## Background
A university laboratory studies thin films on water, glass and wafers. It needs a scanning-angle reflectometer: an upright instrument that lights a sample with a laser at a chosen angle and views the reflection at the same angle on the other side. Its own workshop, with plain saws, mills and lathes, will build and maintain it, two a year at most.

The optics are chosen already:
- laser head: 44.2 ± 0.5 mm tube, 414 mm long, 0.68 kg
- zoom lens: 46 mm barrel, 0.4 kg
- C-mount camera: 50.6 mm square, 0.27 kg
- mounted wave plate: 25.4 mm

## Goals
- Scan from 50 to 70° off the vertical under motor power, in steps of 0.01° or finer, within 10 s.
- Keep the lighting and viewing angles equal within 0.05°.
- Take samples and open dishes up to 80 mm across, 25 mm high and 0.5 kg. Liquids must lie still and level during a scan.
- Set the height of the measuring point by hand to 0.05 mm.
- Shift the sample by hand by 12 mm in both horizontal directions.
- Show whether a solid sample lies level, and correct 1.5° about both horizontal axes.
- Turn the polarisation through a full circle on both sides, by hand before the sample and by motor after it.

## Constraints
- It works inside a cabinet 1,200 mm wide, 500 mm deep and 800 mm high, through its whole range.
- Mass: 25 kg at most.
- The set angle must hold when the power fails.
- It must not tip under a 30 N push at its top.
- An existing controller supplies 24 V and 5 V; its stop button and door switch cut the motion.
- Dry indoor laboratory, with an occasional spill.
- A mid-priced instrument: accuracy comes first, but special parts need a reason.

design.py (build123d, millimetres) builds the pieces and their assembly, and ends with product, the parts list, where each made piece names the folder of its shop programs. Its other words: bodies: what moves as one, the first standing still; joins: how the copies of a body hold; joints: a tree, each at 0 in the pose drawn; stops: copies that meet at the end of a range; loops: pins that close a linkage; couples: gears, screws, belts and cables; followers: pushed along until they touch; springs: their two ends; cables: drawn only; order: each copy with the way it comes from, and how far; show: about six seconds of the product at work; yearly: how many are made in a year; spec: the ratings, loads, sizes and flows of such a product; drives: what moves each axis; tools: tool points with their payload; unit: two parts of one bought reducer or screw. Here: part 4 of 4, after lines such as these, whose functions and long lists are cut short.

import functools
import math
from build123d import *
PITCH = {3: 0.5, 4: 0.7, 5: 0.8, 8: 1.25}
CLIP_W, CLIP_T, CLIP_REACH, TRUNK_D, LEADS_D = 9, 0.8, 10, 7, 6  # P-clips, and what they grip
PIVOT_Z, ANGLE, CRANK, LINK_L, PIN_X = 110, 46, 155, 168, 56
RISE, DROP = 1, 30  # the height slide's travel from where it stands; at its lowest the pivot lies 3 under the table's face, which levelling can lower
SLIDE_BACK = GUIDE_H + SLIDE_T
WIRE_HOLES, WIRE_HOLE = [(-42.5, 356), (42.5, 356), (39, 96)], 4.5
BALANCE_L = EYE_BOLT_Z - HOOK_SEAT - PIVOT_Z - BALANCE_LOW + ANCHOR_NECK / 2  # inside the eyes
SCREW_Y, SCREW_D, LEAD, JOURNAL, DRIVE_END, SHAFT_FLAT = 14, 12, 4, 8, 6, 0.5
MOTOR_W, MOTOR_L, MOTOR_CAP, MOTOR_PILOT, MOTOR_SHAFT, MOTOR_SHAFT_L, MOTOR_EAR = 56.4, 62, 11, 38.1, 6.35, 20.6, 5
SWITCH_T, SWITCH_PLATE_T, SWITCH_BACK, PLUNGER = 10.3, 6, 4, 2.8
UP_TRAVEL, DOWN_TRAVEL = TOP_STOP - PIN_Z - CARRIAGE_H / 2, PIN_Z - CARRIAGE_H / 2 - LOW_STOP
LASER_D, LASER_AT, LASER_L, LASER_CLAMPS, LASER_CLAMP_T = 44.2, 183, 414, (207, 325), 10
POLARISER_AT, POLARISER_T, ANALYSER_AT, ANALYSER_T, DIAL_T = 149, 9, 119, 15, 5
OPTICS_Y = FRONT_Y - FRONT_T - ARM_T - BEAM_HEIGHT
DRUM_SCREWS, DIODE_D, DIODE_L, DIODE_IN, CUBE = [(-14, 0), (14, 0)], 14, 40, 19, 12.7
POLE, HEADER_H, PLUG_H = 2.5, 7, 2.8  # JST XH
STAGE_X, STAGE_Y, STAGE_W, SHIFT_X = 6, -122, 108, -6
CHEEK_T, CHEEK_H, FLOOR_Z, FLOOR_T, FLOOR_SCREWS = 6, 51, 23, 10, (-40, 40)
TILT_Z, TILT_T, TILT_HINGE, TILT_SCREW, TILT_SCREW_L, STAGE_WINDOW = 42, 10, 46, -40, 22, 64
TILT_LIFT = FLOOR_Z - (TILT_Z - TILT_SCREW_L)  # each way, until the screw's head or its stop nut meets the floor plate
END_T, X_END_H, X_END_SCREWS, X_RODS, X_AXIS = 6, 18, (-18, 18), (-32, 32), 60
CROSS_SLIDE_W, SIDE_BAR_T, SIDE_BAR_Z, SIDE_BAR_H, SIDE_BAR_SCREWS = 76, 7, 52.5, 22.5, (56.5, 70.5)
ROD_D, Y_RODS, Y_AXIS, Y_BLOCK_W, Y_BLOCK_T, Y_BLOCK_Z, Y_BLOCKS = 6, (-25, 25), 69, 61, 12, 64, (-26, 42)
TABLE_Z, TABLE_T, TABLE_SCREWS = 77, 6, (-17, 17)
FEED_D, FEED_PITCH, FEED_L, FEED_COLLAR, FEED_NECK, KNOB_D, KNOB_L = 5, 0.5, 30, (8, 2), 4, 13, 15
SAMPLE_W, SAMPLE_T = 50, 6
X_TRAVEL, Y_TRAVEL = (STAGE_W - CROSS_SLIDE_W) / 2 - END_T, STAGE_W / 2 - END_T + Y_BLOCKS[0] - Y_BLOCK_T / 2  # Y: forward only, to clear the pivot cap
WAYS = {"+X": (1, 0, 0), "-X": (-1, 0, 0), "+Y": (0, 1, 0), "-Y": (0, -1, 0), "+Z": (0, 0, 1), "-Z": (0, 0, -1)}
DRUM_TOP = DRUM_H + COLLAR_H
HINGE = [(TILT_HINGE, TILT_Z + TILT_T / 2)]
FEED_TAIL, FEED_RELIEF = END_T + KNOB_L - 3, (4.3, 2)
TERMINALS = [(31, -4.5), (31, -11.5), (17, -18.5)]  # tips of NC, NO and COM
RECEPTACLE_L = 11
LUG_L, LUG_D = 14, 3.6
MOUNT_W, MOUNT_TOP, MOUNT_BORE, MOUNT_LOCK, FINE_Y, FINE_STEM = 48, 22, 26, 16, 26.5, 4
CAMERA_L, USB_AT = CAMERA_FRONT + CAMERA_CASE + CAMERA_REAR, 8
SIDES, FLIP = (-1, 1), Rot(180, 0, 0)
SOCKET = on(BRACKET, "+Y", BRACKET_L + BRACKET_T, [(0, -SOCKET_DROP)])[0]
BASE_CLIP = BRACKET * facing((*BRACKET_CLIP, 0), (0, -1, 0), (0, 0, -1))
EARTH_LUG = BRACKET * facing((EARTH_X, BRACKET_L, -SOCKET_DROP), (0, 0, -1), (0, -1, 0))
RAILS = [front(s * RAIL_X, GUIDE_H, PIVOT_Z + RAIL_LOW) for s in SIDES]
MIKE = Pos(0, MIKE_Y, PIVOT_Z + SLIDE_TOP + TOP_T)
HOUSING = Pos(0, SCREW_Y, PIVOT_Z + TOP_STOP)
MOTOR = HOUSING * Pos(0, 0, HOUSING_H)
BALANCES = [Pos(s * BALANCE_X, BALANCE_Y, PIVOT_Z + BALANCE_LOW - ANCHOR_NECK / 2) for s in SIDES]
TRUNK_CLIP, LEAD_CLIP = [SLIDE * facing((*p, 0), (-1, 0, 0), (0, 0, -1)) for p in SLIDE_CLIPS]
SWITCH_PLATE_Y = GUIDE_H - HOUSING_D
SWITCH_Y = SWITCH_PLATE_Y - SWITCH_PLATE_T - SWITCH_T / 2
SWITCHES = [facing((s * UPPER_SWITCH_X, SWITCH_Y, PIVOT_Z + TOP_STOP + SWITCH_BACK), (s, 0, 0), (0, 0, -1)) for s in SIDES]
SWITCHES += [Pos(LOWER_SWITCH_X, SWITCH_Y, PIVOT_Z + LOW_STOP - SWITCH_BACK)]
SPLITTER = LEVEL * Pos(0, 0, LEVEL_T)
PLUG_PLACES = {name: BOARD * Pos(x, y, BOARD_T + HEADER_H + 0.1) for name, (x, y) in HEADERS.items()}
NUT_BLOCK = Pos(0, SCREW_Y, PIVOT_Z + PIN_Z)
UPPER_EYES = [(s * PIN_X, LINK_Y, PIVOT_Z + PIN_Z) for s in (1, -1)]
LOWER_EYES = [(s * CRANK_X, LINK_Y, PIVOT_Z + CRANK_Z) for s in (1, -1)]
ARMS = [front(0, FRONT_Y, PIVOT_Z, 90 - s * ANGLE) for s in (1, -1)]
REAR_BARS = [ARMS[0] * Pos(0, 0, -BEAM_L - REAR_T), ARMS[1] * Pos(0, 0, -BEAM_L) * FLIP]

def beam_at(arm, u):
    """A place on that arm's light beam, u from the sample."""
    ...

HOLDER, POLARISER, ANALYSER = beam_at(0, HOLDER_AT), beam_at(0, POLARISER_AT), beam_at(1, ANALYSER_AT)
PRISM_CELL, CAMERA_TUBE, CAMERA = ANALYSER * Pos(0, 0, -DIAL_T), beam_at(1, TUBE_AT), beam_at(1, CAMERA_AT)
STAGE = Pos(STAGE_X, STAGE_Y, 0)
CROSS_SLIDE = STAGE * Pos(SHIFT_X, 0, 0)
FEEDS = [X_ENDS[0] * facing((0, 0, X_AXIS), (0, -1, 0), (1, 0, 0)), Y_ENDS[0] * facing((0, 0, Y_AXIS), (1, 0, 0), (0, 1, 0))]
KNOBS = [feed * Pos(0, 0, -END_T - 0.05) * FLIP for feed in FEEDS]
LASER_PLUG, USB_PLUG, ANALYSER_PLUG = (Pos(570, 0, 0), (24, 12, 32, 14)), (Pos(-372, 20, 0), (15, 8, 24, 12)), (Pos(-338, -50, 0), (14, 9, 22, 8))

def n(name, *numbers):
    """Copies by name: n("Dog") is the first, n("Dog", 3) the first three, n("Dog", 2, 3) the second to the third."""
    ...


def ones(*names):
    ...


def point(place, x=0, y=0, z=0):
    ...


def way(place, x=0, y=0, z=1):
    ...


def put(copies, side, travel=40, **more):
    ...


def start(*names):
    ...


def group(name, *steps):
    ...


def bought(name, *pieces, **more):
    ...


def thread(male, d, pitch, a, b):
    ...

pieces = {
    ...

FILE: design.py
    **bought("keyed high-voltage plug, 2 poles, 15 kV", "Laser plug", material="PBT-GF30", finish="white plastic", grams=14),
    **bought("USB-A cable plug", "USB plug", material="PVC", finish="#b4bac4 plastic", grams=6),
    **bought("keyed cable plug, 6 poles, 12 V 1 A", "Analyser plug", material="PVC", finish="black plastic", grams=6),
    **bought("black glass sample 50 x 50 x 6", "Sample", material="glass", finish="black plastic", grams=38, prop=True),
}
pieces["Levelling leaf"]["flexible"] = True
pieces["Feed screw"]["threads"] = [thread(True, FEED_D, FEED_PITCH, (0, 0, FEED_RELIEF[1]), (0, 0, FEED_L))]
pieces["Side bar"]["threads"] = [thread(False, FEED_D, FEED_PITCH, (-SIDE_BAR_T / 2, 0, X_AXIS), (SIDE_BAR_T / 2, 0, X_AXIS))]
pieces["Table block"]["threads"] = [thread(False, FEED_D, FEED_PITCH, (0, -Y_BLOCK_T / 2, Y_AXIS), (0, Y_BLOCK_T / 2, Y_AXIS))]


def rings(name, k):
    return [f"{name} inner ring-{k}", f"{name} outer ring-{k}"]


def arm_copies(k):
    """What both arms have; k is 1 for the laser's and 2 for the camera's."""
    return [*(f"{name}-{k}" for name in ("Rear bar", "Beam", "Lower pin", "Lower pin screw")), f"Link cap-{k + 2}", *n("Link inner ring", 4 * k - 1, 4 * k), f"Link shim-{2 * k}",
            *n("Beam screw", 4 * k - 3, 4 * k), *n("Saddle dowel", 4 * k - 3, 4 * k),
            *(copy for name in ("Pivot outer ring", "Pinch screw", "Clamp pad", "Beam dowel", "Arm plate screw", "Arm dowel") for copy in n(name, 2 * k - 1, 2 * k))]


RECEPTACLE_COPIES = n("Red receptacle", 2) + n("Black receptacle", 4)
LEAD_PLUGS = {"motor": "Motor plug-1", "trunk": "Trunk plug-1", "diode": "Diode plug-1", **dict(zip(("home", "upper", "lower"), n("Lead plug", 3)))}

# Feet, dogs, aiming screws, wave plate and the lens's focus and zoom are set once, and stand here as fixed.
# So do the screws under the stage's right cheek, at the middle of their travel
bodies = {
    "frame": ones("Rear member"),  # with the sample stage's cheeks and floor, which stand loose on the bench
    "slide": [*ones("Slide plate", "Top bar", "Micrometer sleeve", "Micrometer nut", "Motor block", "Thrust shim", "Bearing cover", "Stepper flange", "Stepper stator", "Stepper end cap", "Tail block",
                    "Tail outer ring", "Upper switch plate", "Lower switch plate", "Plate edge screw", "Pivot block", "Pivot shaft", "Shaft screw", "Shelf", "Levelling plate", "Splitter housing",
                    "Splitter cube", "Screen", "Diode laser", "Diode screw", "Junction board", "Drag pad", "Drag spring", "Drag cover", "Trunk clip", "Lead clip", "Levelling leaf", "Leaf screw"),
              *(copy for name in ("Guide rail", "Top bar screw", "Thrust outer ring", "Tail block screw", "Upper plate screw", "Lower plate screw", "Pivot shim", "Pivot cap",
                                  "Pivot screw", "Gusset", "Splitter screw", "Clip screw", "Drag screw", "Lower anchor") for copy in n(name, 2)),
              *(copy for name in ("Slide dowel", "Motor block screw", "Cover screw", "Motor screw", "Pivot block screw", "Pivot inner ring", "Shelf screw", "Board spacer", "Board screw", "Board nut") for copy in n(name, 4)),
              *n("Rail screw", 16), *n("Limit switch", 3), *n("Switch screw", 6), *n("Gusset screw", 6), *n("Levelling spring", 3), *n("Aiming screw", 3),
              *RECEPTACLE_COPIES, *n("Short bush", 2), *n("Long bush", 3), *LEAD_PLUGS.values()],
    "thimble": ones("Micrometer spindle"),
    "spindle": [*ones("Ball screw", "Lock nut", "Coupling", "Stepper rotor", "Tail inner ring", "Drag drum", "Drum screw"), *n("Thrust inner ring", 2), *n("Coupling screw", 2)],
    "carriage": [*ones("Carriage plate", "Nut block", "Ball nut"), *n("Guide block", 5, 8), *n("Block screw", 17, 32), *n("Nut block screw", 4), *n("Carriage dowel", 2), *n("Ball nut screw", 4),
                 *n("Dog", 3), *n("Dog screw", 6), *n("Upper pin", 2), *n("Upper pin screw", 2), *n("Link cap", 2), *n("Link inner ring", 1, 2), *n("Link inner ring", 5, 6), "Link shim-1", "Link shim-3"],
    "laser link": ["Link-1", *n("Link outer ring", 4)],
    "camera link": ["Link-2", *n("Link outer ring", 5, 8)],
    "laser arm": [*ones("Laser bar", "Laser plate", "Laser head", "Wave plate holder", "Wave plate screw", "Wave plate", "Polariser mount", "Polariser fine screw"), *arm_copies(1),
                  *n("Holder screw", 8), *n("Laser saddle", 2), *n("Laser clamp", 2), *n("Clamp screw", 4)],
    "camera arm": [*ones("Camera bar", "Camera plate", "Analyser mount", "Analyser fine screw", "Analyser lock", "Zoom lens", "Front glass", "Camera tube", "Camera adapter", "Camera front",
                         "Camera case", "Camera back", "Camera plug"), *arm_copies(2),
                   *n("Holder screw", 9, 14), *n("Lens saddle", 2), *n("Lens clamp", 2), *n("Clamp screw", 5, 8), *n("Tube screw", 2)],
    "polariser": ones("Polariser dial", "Prism"),
    "analyser": ones("Analyser dial", "Prism cell", "Prism-2"),
    **{f"plunger {k}": [f"Plunger-{k}"] for k in (1, 2, 3)},
    "tilt screw": ones("Tilt screw", "Tilt stop nut"),
    "tilt table": ["Tilt plate-1", "Hinge spring-1", *n("Hinge pin", 2), *n("X end plate", 2), *n("X end screw", 4), *n("Guide rod", 2)],
    "cross slide": [*n("Side bar", 2), *n("Y end plate", 2), *n("Y end screw", 8), *n("Guide rod", 3, 4)],
    "table": [*ones("Table", "Sample stop", "Sample"), *n("Table block", 2), *n("Table screw", 4), *n("Stop screw", 2)],
    "x knob": ones("Feed screw", "Knob", "Knob screw"),
    "y knob": ones("Feed screw-2", "Knob-2", "Knob screw-2"),
}

ROOTS = ones("Laser bar", "Rear bar", "Camera bar", "Rear bar-2")

joins = [
    ["Anvil-1", "Cross bar-1", "press"],
    *([pin, "Slide plate-1", "press"] for pin in n("Slide dowel", 4)),
    *([pin, "Carriage plate-1", "press"] for pin in n("Carriage dowel", 2)),
    *([f"Beam dowel-{k}", f"Beam-{(k + 1) // 2}", "press"] for k in (1, 2, 3, 4)),
    *([f"Arm dowel-{k}", "Laser bar-1" if k < 3 else "Camera bar-1", "press"] for k in (1, 2, 3, 4)),
    *([pin, "Tilt plate-1", "press"] for pin in n("Hinge pin", 2)),
    *([f"Guide rod-{k}", plate, "press"] for k in (1, 2, 3, 4) for plate in n("X end plate" if k < 3 else "Y end plate", 2)),
    *([f"Link outer ring-{k}", f"Link-{(k + 3) // 4}", "press"] for k in range(1, 9)),
    *([ring, bar, "clamp"] for ring, bar in zip(n("Pivot outer ring", 4), ROOTS)),
    *([screw, bar, "glue"] for screw, bar in zip(n("Pinch screw", 4), ROOTS)),  # thread locker
    ["Tail inner ring-1", "Ball screw-1", "press"],
    ["Drum screw-1", "Drag drum-1", "glue"],  # thread locker
    *([pin, "Laser plate-1" if k < 4 else "Camera plate-1", "press"] for k, pin in enumerate(n("Saddle dowel", 8))),
    *([pad, clamp, "glue"] for pad, clamp in zip(n("Clamp pad", 4), n("Laser clamp", 2) + n("Lens clamp", 2))),
    ["Wave plate-1", "Wave plate holder-1", "clamp"],
    ["Prism-1", "Polariser dial-1", "glue"], ["Prism-2", "Prism cell-1", "glue"], ["Prism cell-1", "Analyser dial-1", "glue"],
    ["Splitter cube-1", "Levelling plate-1", "glue"], ["Screen-1", "Splitter housing-1", "glue"],
    ["Tilt stop nut-1", "Tilt screw-1", "glue"],  # thread locker
    ["Camera plug-1", "Camera back-1", "press"],  # the socket's leaf springs hold it
    ["Front glass-1", "Zoom lens-1", "glue"],
    *([f"{unit} fine screw-1", f"{unit} mount-1", "press"] for unit in ("Polariser", "Analyser")),
    *([copy, f"Limit switch-{k // 2 + 1}", "press"] for k, copy in enumerate(RECEPTACLE_COPIES)),  # they spring on to the tabs
    *([bush, "Upper switch plate-1", "press"] for bush in n("Short bush", 2)),
    *([bush, "Slide plate-1", "press"] for bush in n("Long bush", 3)),
    ["Sample-1", "Table-1", "rests"],
]

X, Y, Z = WAYS["+X"], WAYS["+Y"], WAYS["+Z"]
TILT_TURNS, TILT_RANGE = 360 * TILT_LIFT / PITCH[3], math.degrees(math.atan(TILT_LIFT / (TILT_HINGE - TILT_SCREW)))
MIKE_PITCH = 0.5


def joint(name, kind, base, moves, at, axis, **more):
    return {"name": name, "type": kind, "on": base, "moves": moves, "at": list(at), "axis": list(axis), **more}


joints = [
    # What the springs leave of its weight keeps the spindle on the anvil, and the spindle's fine thread holds the setting
    joint("height", "slide", "frame", "slide", point(RAILS[0]), Z, range=[-DROP, RISE], holds_by=["Micrometer spindle-1", "Micrometer sleeve-1"]),
    joint("micrometer", "screw", "slide", "thimble", point(MIKE), Z, pitch=MIKE_PITCH, range=[-360 * RISE / MIKE_PITCH, 360 * DROP / MIKE_PITCH]),
    joint("scan", "slide", "slide", "carriage", point(NUT_BLOCK), Z, range=[-DOWN_TRAVEL, UP_TRAVEL]),
    joint("ball screw", "hinge", "slide", "spindle", point(HOUSING), Z),
    joint("laser arm", "hinge", "slide", "laser arm", point(ARMS[0]), Y),
    joint("camera arm", "hinge", "slide", "camera arm", point(ARMS[1]), Y),
    joint("laser link", "hinge", "carriage", "laser link", UPPER_EYES[0], Y),
    joint("camera link", "hinge", "carriage", "camera link", UPPER_EYES[1], Y),
    joint("polariser", "hinge", "laser arm", "polariser", point(POLARISER), way(POLARISER), holds_by=["Polariser mount-1", "Polariser dial-1"]),
    joint("analyser", "hinge", "camera arm", "analyser", point(ANALYSER), way(ANALYSER), range=[-180, 180]),
    *(joint(f"switch {k}", "slide", "slide", f"plunger {k}", point(place), way(place), range=[-2.1, 0]) for k, place in enumerate(SWITCHES, 1)),
    joint("tilt screw", "screw", "frame", "tilt screw", point(STAGE, 0, TILT_SCREW, FLOOR_Z), Z, pitch=PITCH[3], range=[-TILT_TURNS, TILT_TURNS]),
    joint("tilt", "hinge", "frame", "tilt table", point(STAGE, 0, *HINGE[0]), X, range=[-TILT_RANGE - 0.1, TILT_RANGE + 0.1]),
    joint("sample x", "slide", "tilt table", "cross slide", point(CROSS_SLIDE, 0, 0, X_AXIS), X, range=[-X_TRAVEL - SHIFT_X, X_TRAVEL - SHIFT_X]),
    joint("sample y", "slide", "cross slide", "table", point(CROSS_SLIDE, 0, 0, Y_AXIS), Y, range=[-Y_TRAVEL, 0]),
    joint("x knob", "hinge", "tilt table", "x knob", point(FEEDS[0]), X),
    joint("y knob", "hinge", "cross slide", "y knob", point(FEEDS[1]), Y),
]


def pinch_step(k, bar):
    return put(f"Pinch screw-{k}", way(bar, 0, -1, 0))


def clamp_steps(first, clamps):
    """Each clamp gets its pad before it goes on."""
    groups = [group(f"clamp {k}", start(clamp), put(f"Clamp pad-{k}", "+Y", 30)) for k, clamp in enumerate(clamps, first)]
    return [*groups, *(put([f"@{g['group']}"], "-Y") for g in groups), put(n("Clamp screw", 2 * first - 1, 2 * first + 2), "-Y", 50)]


def arm_steps(k, bar, plate, holders, screws):
    """One arm, built aside with its link, and put on from the front."""
    back = "+Y"
    return [
        group(f"link {k}", start(f"Link-{k}"), *(step for j in (2 * k - 1, 2 * k) for step in (put(rings("Link", 2 * j), back, 15), put(f"Link shim-{j}", "-Y", 15), put(rings("Link", 2 * j - 1), "-Y", 15)))),
        group(f"arm {k}", start(bar), put(rings("Pivot", 2 * k - 1), back if k == 1 else "-Y", 30), pinch_step(2 * k - 1, ARMS[k - 1]),
              put(n("Arm dowel", 2 * k - 1, 2 * k), "-Y"), put([f"@beam {k}"], back), put(n("Beam screw", 4 * k - 3, 4 * k - 2), "-Y", 50),
              put(plate, "-Y"), put(n("Arm plate screw", 2 * k - 1, 2 * k), back, 50), put(n("Saddle dowel", 4 * k - 3, 4 * k), "-Y"),
              *(put(holder, "-Y", 70) for holder in holders), put(screws, back, 20),
              put(f"Lower pin-{k}", back), put([f"@link {k}"], back), put(f"Link cap-{k + 2}", back), put(f"Lower pin screw-{k}", back, 50)),
        put([f"@arm {k}"], "-Y", 260), put(f"Link cap-{k}", "-Y"), put(f"Upper pin screw-{k}", "-Y"),
        group(f"rear {k}", start(f"Rear bar-{k}"), put(rings("Pivot", 2 * k), "-Y" if k == 1 else back, 30), pinch_step(2 * k, REAR_BARS[k - 1])),
        put([f"@rear {k}"], back), put(n("Beam screw", 4 * k - 1, 4 * k), back, 50),
    ]


def feed_steps(k, plate, inward, outward):
    return group(f"feed {k}", start(plate), put(f"Feed screw-{k}", inward, 30), put(f"Knob-{k}", outward, 20), put(f"Knob screw-{k}", way(KNOBS[k - 1], 0, 1, 0), 15))


order = [
    start("Rear member"),
    put(["Slot nut-6", "Slot nut-9"], "-X", 260), put("Slot nut-5", "-X"), put(["Slot nut-7", "Slot nut-10"], "+X", 260), put("Slot nut-8", "+X"),
    *(group(f"upright {k}", start(f"Upright-{k}"), put(f"Upright bolt plate-{k}", "-Z"), put(f"Frame bolt-{k + 4}", "-Z")) for k in (1, 2)), put(["@upright 1"], "-X", 200), put(["@upright 2"], "+X", 200),
    put("Slot connector-1", "-X"), put("Slot connector-2", "+X"),
    put("Rail bolt plate-1", "-X"), put("Rail bolt plate-2", "+X"), put(n("Frame bolt", 2), "-X"), put(n("Frame bolt", 3, 4), "+X"), put(n("Side rail", 2), "-Y", 130),
    put(n("Connector screw", 2), "-Y", 25), put("Connector screw-3", "+X", 25), put("Connector screw-4", "-X", 25),
    put(n("Slot nut", 4), "-Y", 50), put(n("Slot nut", 11, 22), "+Z", 440),
    put("Foot block-1", "-X"), put(n("Foot screw", 2), "-X"), put("Foot block-2", "+X"), put(n("Foot screw", 3, 4), "+X"),
    put(n("Levelling screw", 2), "+Z", 70), put(n("Foot nut", 2), "-Z", 20),
    put(n("Outrigger", 2), "-Z"), put(n("Outrigger screw", 4), "-Z"), put(n("Rear levelling screw", 2), "+Z"), put(n("Foot nut", 3, 4), "+Z", 20),
    put("Cross bar", "+Y"), put(n("Cross bar screw", 4), "+Y"), put("Anvil", "+Z"),
    put(n("Spring hanger", 2), "+Z"), put(n("Hanger screw", 4), "+Z", 70),
    *(group(f"eye bolt {k}", start(f"Upper anchor-{k}"), put(f"Trim nut-{k + 2}", "+Z", 50)) for k in (1, 2)), put(["@eye bolt 1"], "-Z", 50), put(["@eye bolt 2"], "-Z", 50), put(n("Trim nut", 2), "+Z"),
    *(step for k in (1, 3) for step in (group(f"lower guide {k}", start(f"Guide block-{k}"), put(f"Block plate-{k}", "-Y"), put(n("Block screw", 4 * k - 3, 4 * k), "-Y")),
                                        put([f"@lower guide {k}"], "-Y", 60), put(n("Block plate screw", 2 * k - 1, 2 * k), "-Y"))),
    group("socket", start("Socket bracket"), put("Base socket", "+Y"), put("Socket nut", "-Y", 15),
          put("Stud screw-1", "+Y"), put("Earth lug", "-Y", 15), put("Bracket nut-1", "-Y", 15), put("Stud screw-2", "+Z"), put("Base clip", "-Z", 15), put("Bracket nut-2", "-Z", 15)),
    put(["@socket"], "+Z"), put(n("Bracket screw", 2), "+Z"),
    group("screw", start("Ball screw", "Ball nut"), put("Nut block", "+Z", 170), put(n("Ball nut screw", 4), "-Z"), put(rings("Tail", 1), "-Z", 25), put("Drag drum", "-Z", 25),
          put("Drum screw", "+Y", 15), put("Bearing cover", "+Z", 50),
          put(rings("Thrust", 1), "+Z"), put(rings("Thrust", 2), "+Z"), put("Lock nut", "+Z"), put("Thrust shim", "+Z"), put("Motor block", "+Z", 60), put(n("Cover screw", 4), "-Z", 20), put("Tail block", "-Z", 30)),
    group("motor", start("Stepper flange", "Stepper stator", "Stepper end cap", "Stepper rotor"), put("Coupling", "-Z"), put("Coupling screw-2", "+Y", 15)),
    group("levelling head", start("Levelling plate"), put("Splitter cube", "+Z"), put("Splitter housing", "+Z"), put(n("Splitter screw", 2), "+Z", 50), put("Screen", "-Y", 25),
          put("Diode laser", "+Z"), put("Diode screw", "+Y", 20)),
    group("micrometer", start("Top bar"), put(ones("Micrometer sleeve", "Micrometer spindle"), "+Z", 60), put("Micrometer nut", "-Z")),
    group("carriage", start("Carriage plate"), put(n("Carriage dowel", 2), "+Y"), put(n("Dog", 3), "-Y"), put(n("Dog screw", 6), "-Y")),
    *(group(f"switch {k}", start(f"Limit switch-{k}", f"Plunger-{k}"), put(RECEPTACLE_COPIES[2 * k - 2:2 * k], way(place, 1, 0, 0), 20)) for k, place in enumerate(SWITCHES, 1)),
    group("slide", start("Slide plate"), put(n("Slide dowel", 2), "+Y"), put(n("Slide dowel", 3, 4), "-Y"), put(n("Guide rail", 2), "-Y"), put(n("Rail screw", 16), "-Y"),
          put(n("Board screw", 4), "-Y"), put(n("Board spacer", 4), "+Y"), put("Junction board", "+Y"), put(n("Board nut", 4), "+Y"),
          put(["Guide block-2", *n("Guide block", 4, 8)], "+Z", 480),
          put(["@screw"], "-Y", 70), put(n("Motor block screw", 4), "+Y"), put(n("Tail block screw", 2), "-Y", 50), put(["@motor"], "+Z", 130), put(n("Motor screw", 4), "+Z", 100), put("Coupling screw-1", "+Y"),
          put("Drag pad", "+Y"), put("Drag spring", "+Y"), put("Drag cover", "+Y"), put(n("Drag screw", 2), "+Y"),
          put(ones("Upper switch plate", "Lower switch plate"), "-Y"), put(n("Upper plate screw", 2), "-Y"), put(n("Lower plate screw", 2), "-Y"), put("Plate edge screw", "-Y"),
          put(["@carriage"], "-Y"), put(n("Block screw", 17, 32), "-Y"), put(n("Nut block screw", 4), "-Y"),
          *(put([f"@switch {k}"], "-Y") for k in (1, 2, 3)), put(n("Switch screw", 6), "-Y"), put(n("Short bush", 2), "-Y", 20), put(n("Long bush", 3), "+Y", 20),
          put("Pivot block", "+Y"), put(n("Pivot block screw", 4), "+Y", 50), put("Pivot shaft", "-Y", 120), put("Shaft screw", "-Z", 20), put(n("Lower anchor", 2), "+Y"),
          put(n("Gusset", 2), "-Y", 80), put(n("Gusset screw", 6), "+Y"), put("Shelf", "+Z"), put(n("Shelf screw", 2), "-X"), put(n("Shelf screw", 3, 4), "+X"),
          put("Levelling leaf", "+Z"), put("Leaf screw", "+Z"), put(n("Levelling spring", 3), "+Z"), put(["@levelling head"], "+Z"), put(n("Aiming screw", 3), "-Z"),
          put(["@micrometer"], "+Z", 60), put(n("Top bar screw", 2), "+Z"),
          put(list(LEAD_PLUGS.values()), "+Y", 20),
          put(["Block plate-2", "Block plate-4"], "-Y", 150), put(n("Block screw", 5, 8) + n("Block screw", 13, 16), "-Y")),
    # The slide comes in high, and its rails are let down into the lower blocks until the micrometer stands on the anvil
    {"put": ["@slide"], "path": [[0, 0, 85], [0, -200, 0]]}, put(n("Block plate screw", 3, 4) + n("Block plate screw", 7, 8), "-Y"),
    put(ones("Trunk clip", "Lead clip"), "+Y"), put(n("Clip screw", 2), "+Y"), put(n("Balance spring", 2), "+Y"),
    put(n("Upper pin", 2), "-Y"),
    *(group(f"beam {k}", start(f"Beam-{k}"), put(f"Beam dowel-{2 * k - 1}", "-Y"), put(f"Beam dowel-{2 * k}", "+Y")) for k in (1, 2)),
    *arm_steps(2, "Camera bar", "Camera plate", [n("Lens saddle", 2), ones("Analyser mount", "Analyser dial", "Analyser fine screw", "Analyser lock")], n("Holder screw", 9, 14)),
    put("Pivot shim-1", "-Y"), put("Pivot shim-2", "+Y"),
    group("holder", start("Wave plate holder"), put("Wave plate", way(HOLDER), 20), put("Wave plate screw", "-Y")),
    group("polariser", start("Polariser mount", "Polariser dial", "Polariser fine screw"), put("Prism-1", way(POLARISER), 20)),
    *arm_steps(1, "Laser bar", "Laser plate", [n("Laser saddle", 2), ["@holder"], ["@polariser"]], n("Holder screw", 8)),
    put("Pivot cap-1", "-Y"), put("Pivot screw-1", "-Y"), put("Pivot cap-2", "+Y"), put("Pivot screw-2", "+Y"),
    put("Laser head", "-Y", 70), *clamp_steps(1, n("Laser clamp", 2)),
    group("cell", start("Prism cell"), put("Prism-2", way(ANALYSER, 0, 0, -1), 20)), put(["@cell"], way(ANALYSER, 0, 0, -1), 15),
    put(ones("Zoom lens", "Front glass"), "-Y", 70), *clamp_steps(3, n("Lens clamp", 2)),
    put("Camera tube", way(CAMERA)), put("Camera adapter", way(CAMERA)), put(n("Tube screw", 2), "-Y"),
    put(ones("Camera front", "Camera case", "Camera back"), way(CAMERA)), put("Camera plug", way(CAMERA)),
    feed_steps(2, "Y end plate-1", "+Y", "-Y"), feed_steps(1, "X end plate-1", "+X", "-X"),
    group("stage floor", start("Stage floor"), put("Tilt screw", "-Z"), put("Tilt stop nut", "+Z", 15)),
    group("cross slide", start("Table block-1"), put(["@feed 2"], "-Y"), put(n("Guide rod", 3, 4), "+Y", 120), put("Table block-2", "+Y"), put(n("Side bar", 2), "+Y", 110),
          put("Y end plate-2", "+Y"), put(n("Y end screw", 4), "-Y"), put(n("Y end screw", 5, 8), "+Y"),
          put(["@feed 1"], "-X"), put(n("Guide rod", 2), "+X", 120), put("X end plate-2", "+X"),
          put("Tilt plate", "-Z"), put(n("X end screw", 4), "-Z"), put("Hinge pin-1", "-X"), put("Hinge pin-2", "+X"), put("Hinge washer", "-X"), put("Hinge spring", "+X"),
          put("Left cheek", "-X"), put(["@stage floor"], "-Z"), put("Right cheek", "+X"), put(n("Cheek screw", 2), "-X"), put(n("Cheek screw", 3, 4), "+X"), put(n("Stage screw", 2), "-Z"),
          put("Table", "+Z"), put(n("Table screw", 4), "+Z"), put("Sample stop", "+Z"), put(n("Stop screw", 2), "+Z")),
    put(["@cross slide"], "-Y", 250), put("Sample", "+Z", 20), put(ones("Laser plug", "USB plug", "Analyser plug"), "+Z", 20),
]

WIRE = 1.2


def cable(d, colour, *stretches):
    """Each stretch is a body and its points; a point may be followed by the way that the cable runs there."""
    through = []
    for body, *points in stretches:
        through += [[body, list(p[:3]), *([list(p[3:])] if p[3:] else [])] for p in points]
    return {"d": d, "finish": f"{colour} rubber", "through": through}


def header(name, pin=0):
    """The end of a lead in its plug on the junction board."""
    return (*point(PLUG_PLACES[name], pin * POLE, 0, PLUG_H), *WAYS["-Y"])


def in_clip(place, d, along, x=0, z=0):
    """Both ends of a cable's run through a clip of that size."""
    return [(*point(place, CLIP_REACH + x, along * end * CLIP_W / 2, d / 2 + CLIP_T + z), *way(place, 0, along, 0)) for end in SIDES]


def switch_leads(k, name, colours):
    """From the NC and COM tabs, through the slide plate, to the board."""
    x, z = WIRE_HOLES[k][0], PIVOT_Z + WIRE_HOLES[k][1]
    side, leads = math.copysign(1, x), []
    for j, (colour, (u, w)) in enumerate(zip(colours, TERMINALS[::2])):
        tab, apart, end = point(SWITCHES[k], u + RECEPTACLE_L, 0, w), (j - 0.5) * 1.4 * WIRE, header(name, j - 0.5)
        at_x, at_z = (x, z + apart) if k < 2 else (x + apart, z)
        bow = [] if k == 2 or j else [(side * 55, SWITCH_Y - 3, z - 10), (side * 48, SWITCH_Y - 5, z - 2)]
        leads.append(cable(WIRE, colour, ("slide", (*tab, side, 0, 0), *bow, (at_x, SWITCH_PLATE_Y - SWITCH_PLATE_T, at_z, *Y), (at_x, SLIDE_BACK + 2, at_z, *Y),
                                          ((at_x + end[0]) / 2, end[1] + 8, (at_z + end[2]) / 2), end)))
    return leads


def diode_lead(colour, j, loop):
    """Loops from the module's top, then runs back under the top bar."""
    top, end, x = point(SPLITTER, 0, 0, DRUM_TOP - DIODE_IN + DIODE_L), header("diode", SIDES[j]), -23 - 1.6 * j
    return cable(WIRE, colour, ("slide", (top[0] + 2 * j - 1, *top[1:], *Z), *loop, (9, -76 + 2 * j, 634), (2, -62 + 2 * j, 600), (x, -10, 570), (x, 45, 568, *Y),
                                (x, 72, 540), (x + 4, 70, 470), *in_clip(LEAD_CLIP, LEADS_D, -1, 2.1, 1.3 * j - 0.65), (x + 4, 58, 365), (x - 10, 68, 325), end))


# Rails, all from the controller cabinet, which has the mains fuse and limits each rail's current:
#   24 V chopper, 2 A a phase: base socket, trailing cable (10 x 0.34 mm2), board, motor lead, stepper. The stop button and the enclosure's door cut this rail.
#   5 V, 0.1 A: base socket, trailing cable, board, and through the three normally closed switches to the controller's home and limit inputs.
#     These are pulled down, so a pressed switch, a broken wire and a dead rail all read as tripped.
#   3.3 V, 40 mA: regulator on the board, three-pole plug, red and black leads, levelling laser. It is on only while the controller holds the trailing cable's LEVEL core high.
#   2500 V, 6.5 mA: the laser's own supply, high-voltage plug and cable, helium-neon head. The stop button and the enclosure's door open its interlock.
#   12 V, 0.2 A: piezo driver, six-core cable, the analyser's motor and encoder. A relay in the cabinet, with its coil on the switched 24 V, cuts this rail too.
#   5 V, 0.5 A: the computer's USB port, grey cable, camera.
#   Earth: base socket, green and yellow lead, stud on the bracket, frame. The laser head is earthed by its own cable.
# The arms' three cables hang free and lie on the bench; only a few points of each are given
cables = [
    cable(4, "#8e1f2c", ("slide", (*point(MOTOR, 2, -MOTOR_W / 2, MOTOR_L - MOTOR_CAP / 2), *WAYS["-Y"]), (-3, -31, 565), (-10, -14, 579, *Y), (-17, 22, 567), (-17, 48, 566, *Y),
                         (-16, 72, 540), (-10, 70, 470), *in_clip(LEAD_CLIP, LEADS_D, -1, -0.9), (-2, 70, 362), (0, 72, 343), header("motor"))),
    *switch_leads(0, "upper", ("red", "red")), *switch_leads(1, "home", ("black", "black")), *switch_leads(2, "lower", ("red", "black")),
    diode_lead("#8e1f2c", 0, [(19, -96, 679), (38, -92, 656), (22, -86, 637)]), diode_lead("black", 1, [(16, -98, 671), (35, -94, 655), (21, -86, 640)]),
    cable(TRUNK_D, "grey", ("slide", (*header("trunk")[:3], *Y), (-18, 76, 280), (-42, 56, 255), *in_clip(TRUNK_CLIP, TRUNK_D, -1)),
          ("frame", (-84, 56, 135), (-89, 62, 88), (-64, 66, 58), *in_clip(BASE_CLIP, TRUNK_D, -1), (*point(SOCKET, 0, 0, -12), *Y))),
    cable(2, "#7fa82a", ("frame", (*point(EARTH_LUG, LUG_L, 0, LUG_D / 2), *way(EARTH_LUG, 1, 0, 0)), (23, 108, 12), (12, 96, 24), (5.5, *point(SOCKET, 0, 0, -12)[1:], *Y))),
    cable(5, "black", ("laser arm", (*point(beam_at(0, LASER_AT + LASER_L), -19), *X), (479, -100, 455)),
          ("frame", (505, -80, 135), (556, -55, 50), (*point(LASER_PLUG[0], 0, 0, 6), *Y))),
    cable(4.5, "#b4bac4", ("camera arm", (*point(CAMERA, USB_AT, 0, CAMERA_L + 32), *way(CAMERA)), (-403, -100, 390), (-390, -100, 325)),
          ("frame", (-376, -95, 70), (-372, -35, 8), (*point(USB_PLUG[0], 0, 0, 4), *Y))),
    cable(4, "black", ("camera arm", (*point(ANALYSER, 0, MOUNT_TOP + 4, ANALYSER_T + 5), *WAYS["-Y"]), (-106, -150, 182)),
          ("frame", (-173, -140, 50), (-195, -125, 14), (-215, -130, 38), (-245, -140, 66), (-292, -160, 64), (-326, -150, 56), (-338, -105, 14),
           (*point(ANALYSER_PLUG[0], 0, 0, 4.5), *Y))),
]

product = {
    "name": "Scanning-angle reflectometer",
    "yearly": 2,
    "pieces": pieces,
    "bodies": bodies,
    "joins": joins,
    "joints": joints,
    "stops": [
        {"joint": "height", "at": RISE, "between": ["Upper switch plate-1", "Block plate-2"]},
        {"joint": "height", "at": -DROP, "between": ["Micrometer sleeve-1", "Anvil-1"]},
        {"joint": "scan", "at": UP_TRAVEL, "between": ["Carriage plate-1", "Upper switch plate-1"]},
        {"joint": "scan", "at": -DOWN_TRAVEL, "between": ["Carriage plate-1", "Lower switch plate-1"]},
        {"joint": "sample x", "at": -X_TRAVEL - SHIFT_X, "between": ["Side bar-1", "X end plate-1"]},
        {"joint": "sample x", "at": X_TRAVEL - SHIFT_X, "between": ["Side bar-2", "X end plate-2"]},
        {"joint": "sample y", "at": -Y_TRAVEL, "between": ["Table block-1", "Y end plate-1"]},
        {"joint": "sample y", "at": 0, "between": ["Table block-2", "Y end plate-2"]},
        {"joint": "tilt screw", "at": TILT_TURNS, "between": ["Tilt screw-1", "Stage floor-1"]},
        {"joint": "tilt screw", "at": -TILT_TURNS, "between": ["Tilt stop nut-1", "Stage floor-1"]},
    ],
    "loops": [{"between": [f"{arm} link", f"{arm} arm"], "at": eye, "axis": Y} for arm, eye in zip(("laser", "camera"), LOWER_EYES)],
    "couples": [
        {"follows": "ball screw", "drive": "scan", "ratio": -360 / LEAD, "between": ["Ball screw-1", "Ball nut-1"], "unit": True},
        {"follows": "micrometer", "drive": "height", "ratio": -360 / MIKE_PITCH, "between": ["Micrometer spindle-1", "Micrometer sleeve-1"], "unit": True},
        {"follows": "sample x", "drive": "x knob", "ratio": -FEED_PITCH / 360, "between": ["Side bar-1", "Feed screw-1"]},
        {"follows": "sample y", "drive": "y knob", "ratio": -FEED_PITCH / 360, "between": ["Table block-1", "Feed screw-2"]},
    ],
    "followers": [
        {"joint": "tilt", "between": ["Tilt plate-1", "Tilt screw-1"], "toward": 1},  # by its weight
        *({"joint": f"switch {k}", "between": [f"Plunger-{k}", f"Dog-{k}"], "toward": 1} for k in (1, 2, 3)),
    ],

    "springs": [{"copy": f"Balance spring-{k}", "from": ["slide", point(place)], "to": ["frame", point(place, 0, 0, BALANCE_L)]} for k, place in enumerate(BALANCES, 1)],
    "drives": [
        # 0.85 N m at 150 turns a minute, less the dry drag pad's 0.19, gives 930 N through the screw; half of that is kept in hand against lost steps
        {"joint": "scan", "by": ["Stepper stator-1", "Stepper rotor-1"], "rated": 460, "peak": 920, "speed": 10},
        {"joint": "analyser", "by": ["Analyser mount-1", "Analyser dial-1"], "rated": 0.02, "peak": 0.04, "speed": 10},
    ],
    "tools": [{"on": "Table-1", "at": point(CROSS_SLIDE, 0, OPTICS_Y - STAGE_Y, TABLE_Z + TABLE_T), "payload_kg": 0.5},
              # The arms carry only their own optics
              {"on": "Laser head-1", "at": point(beam_at(0, LASER_AT + LASER_L)), "payload_kg": 0},
              {"on": "Camera back-1", "at": point(CAMERA, 0, 0, CAMERA_L), "payload_kg": 0}],
    "cables": cables,
    "order": order,
    "show": [
        {"move": {"x knob": -2880, "y knob": 1440, "tilt screw": 180, "polariser": 45}, "seconds": 1},
        {"move": {"height": TABLE_Z + TABLE_T + SAMPLE_T - PIVOT_Z, "tilt screw": 0}, "seconds": 1},
        {"move": {"scan": -95}, "seconds": 2},
        {"move": {"scan": -20, "analyser": 90}, "seconds": 1.5},
        {"move": {"scan": 0, "height": 0, "analyser": 0, "polariser": 0, "x knob": 0, "y knob": 0}, "seconds": 1},
    ],
    "spec": {
        "grams": 20000,
        "volts": 24,
        "work": [{"drive": "scan", "by": "motor", "out": "laser arm", "travel": 34, "newtons": 5000, "rated": 460}],
    },
}
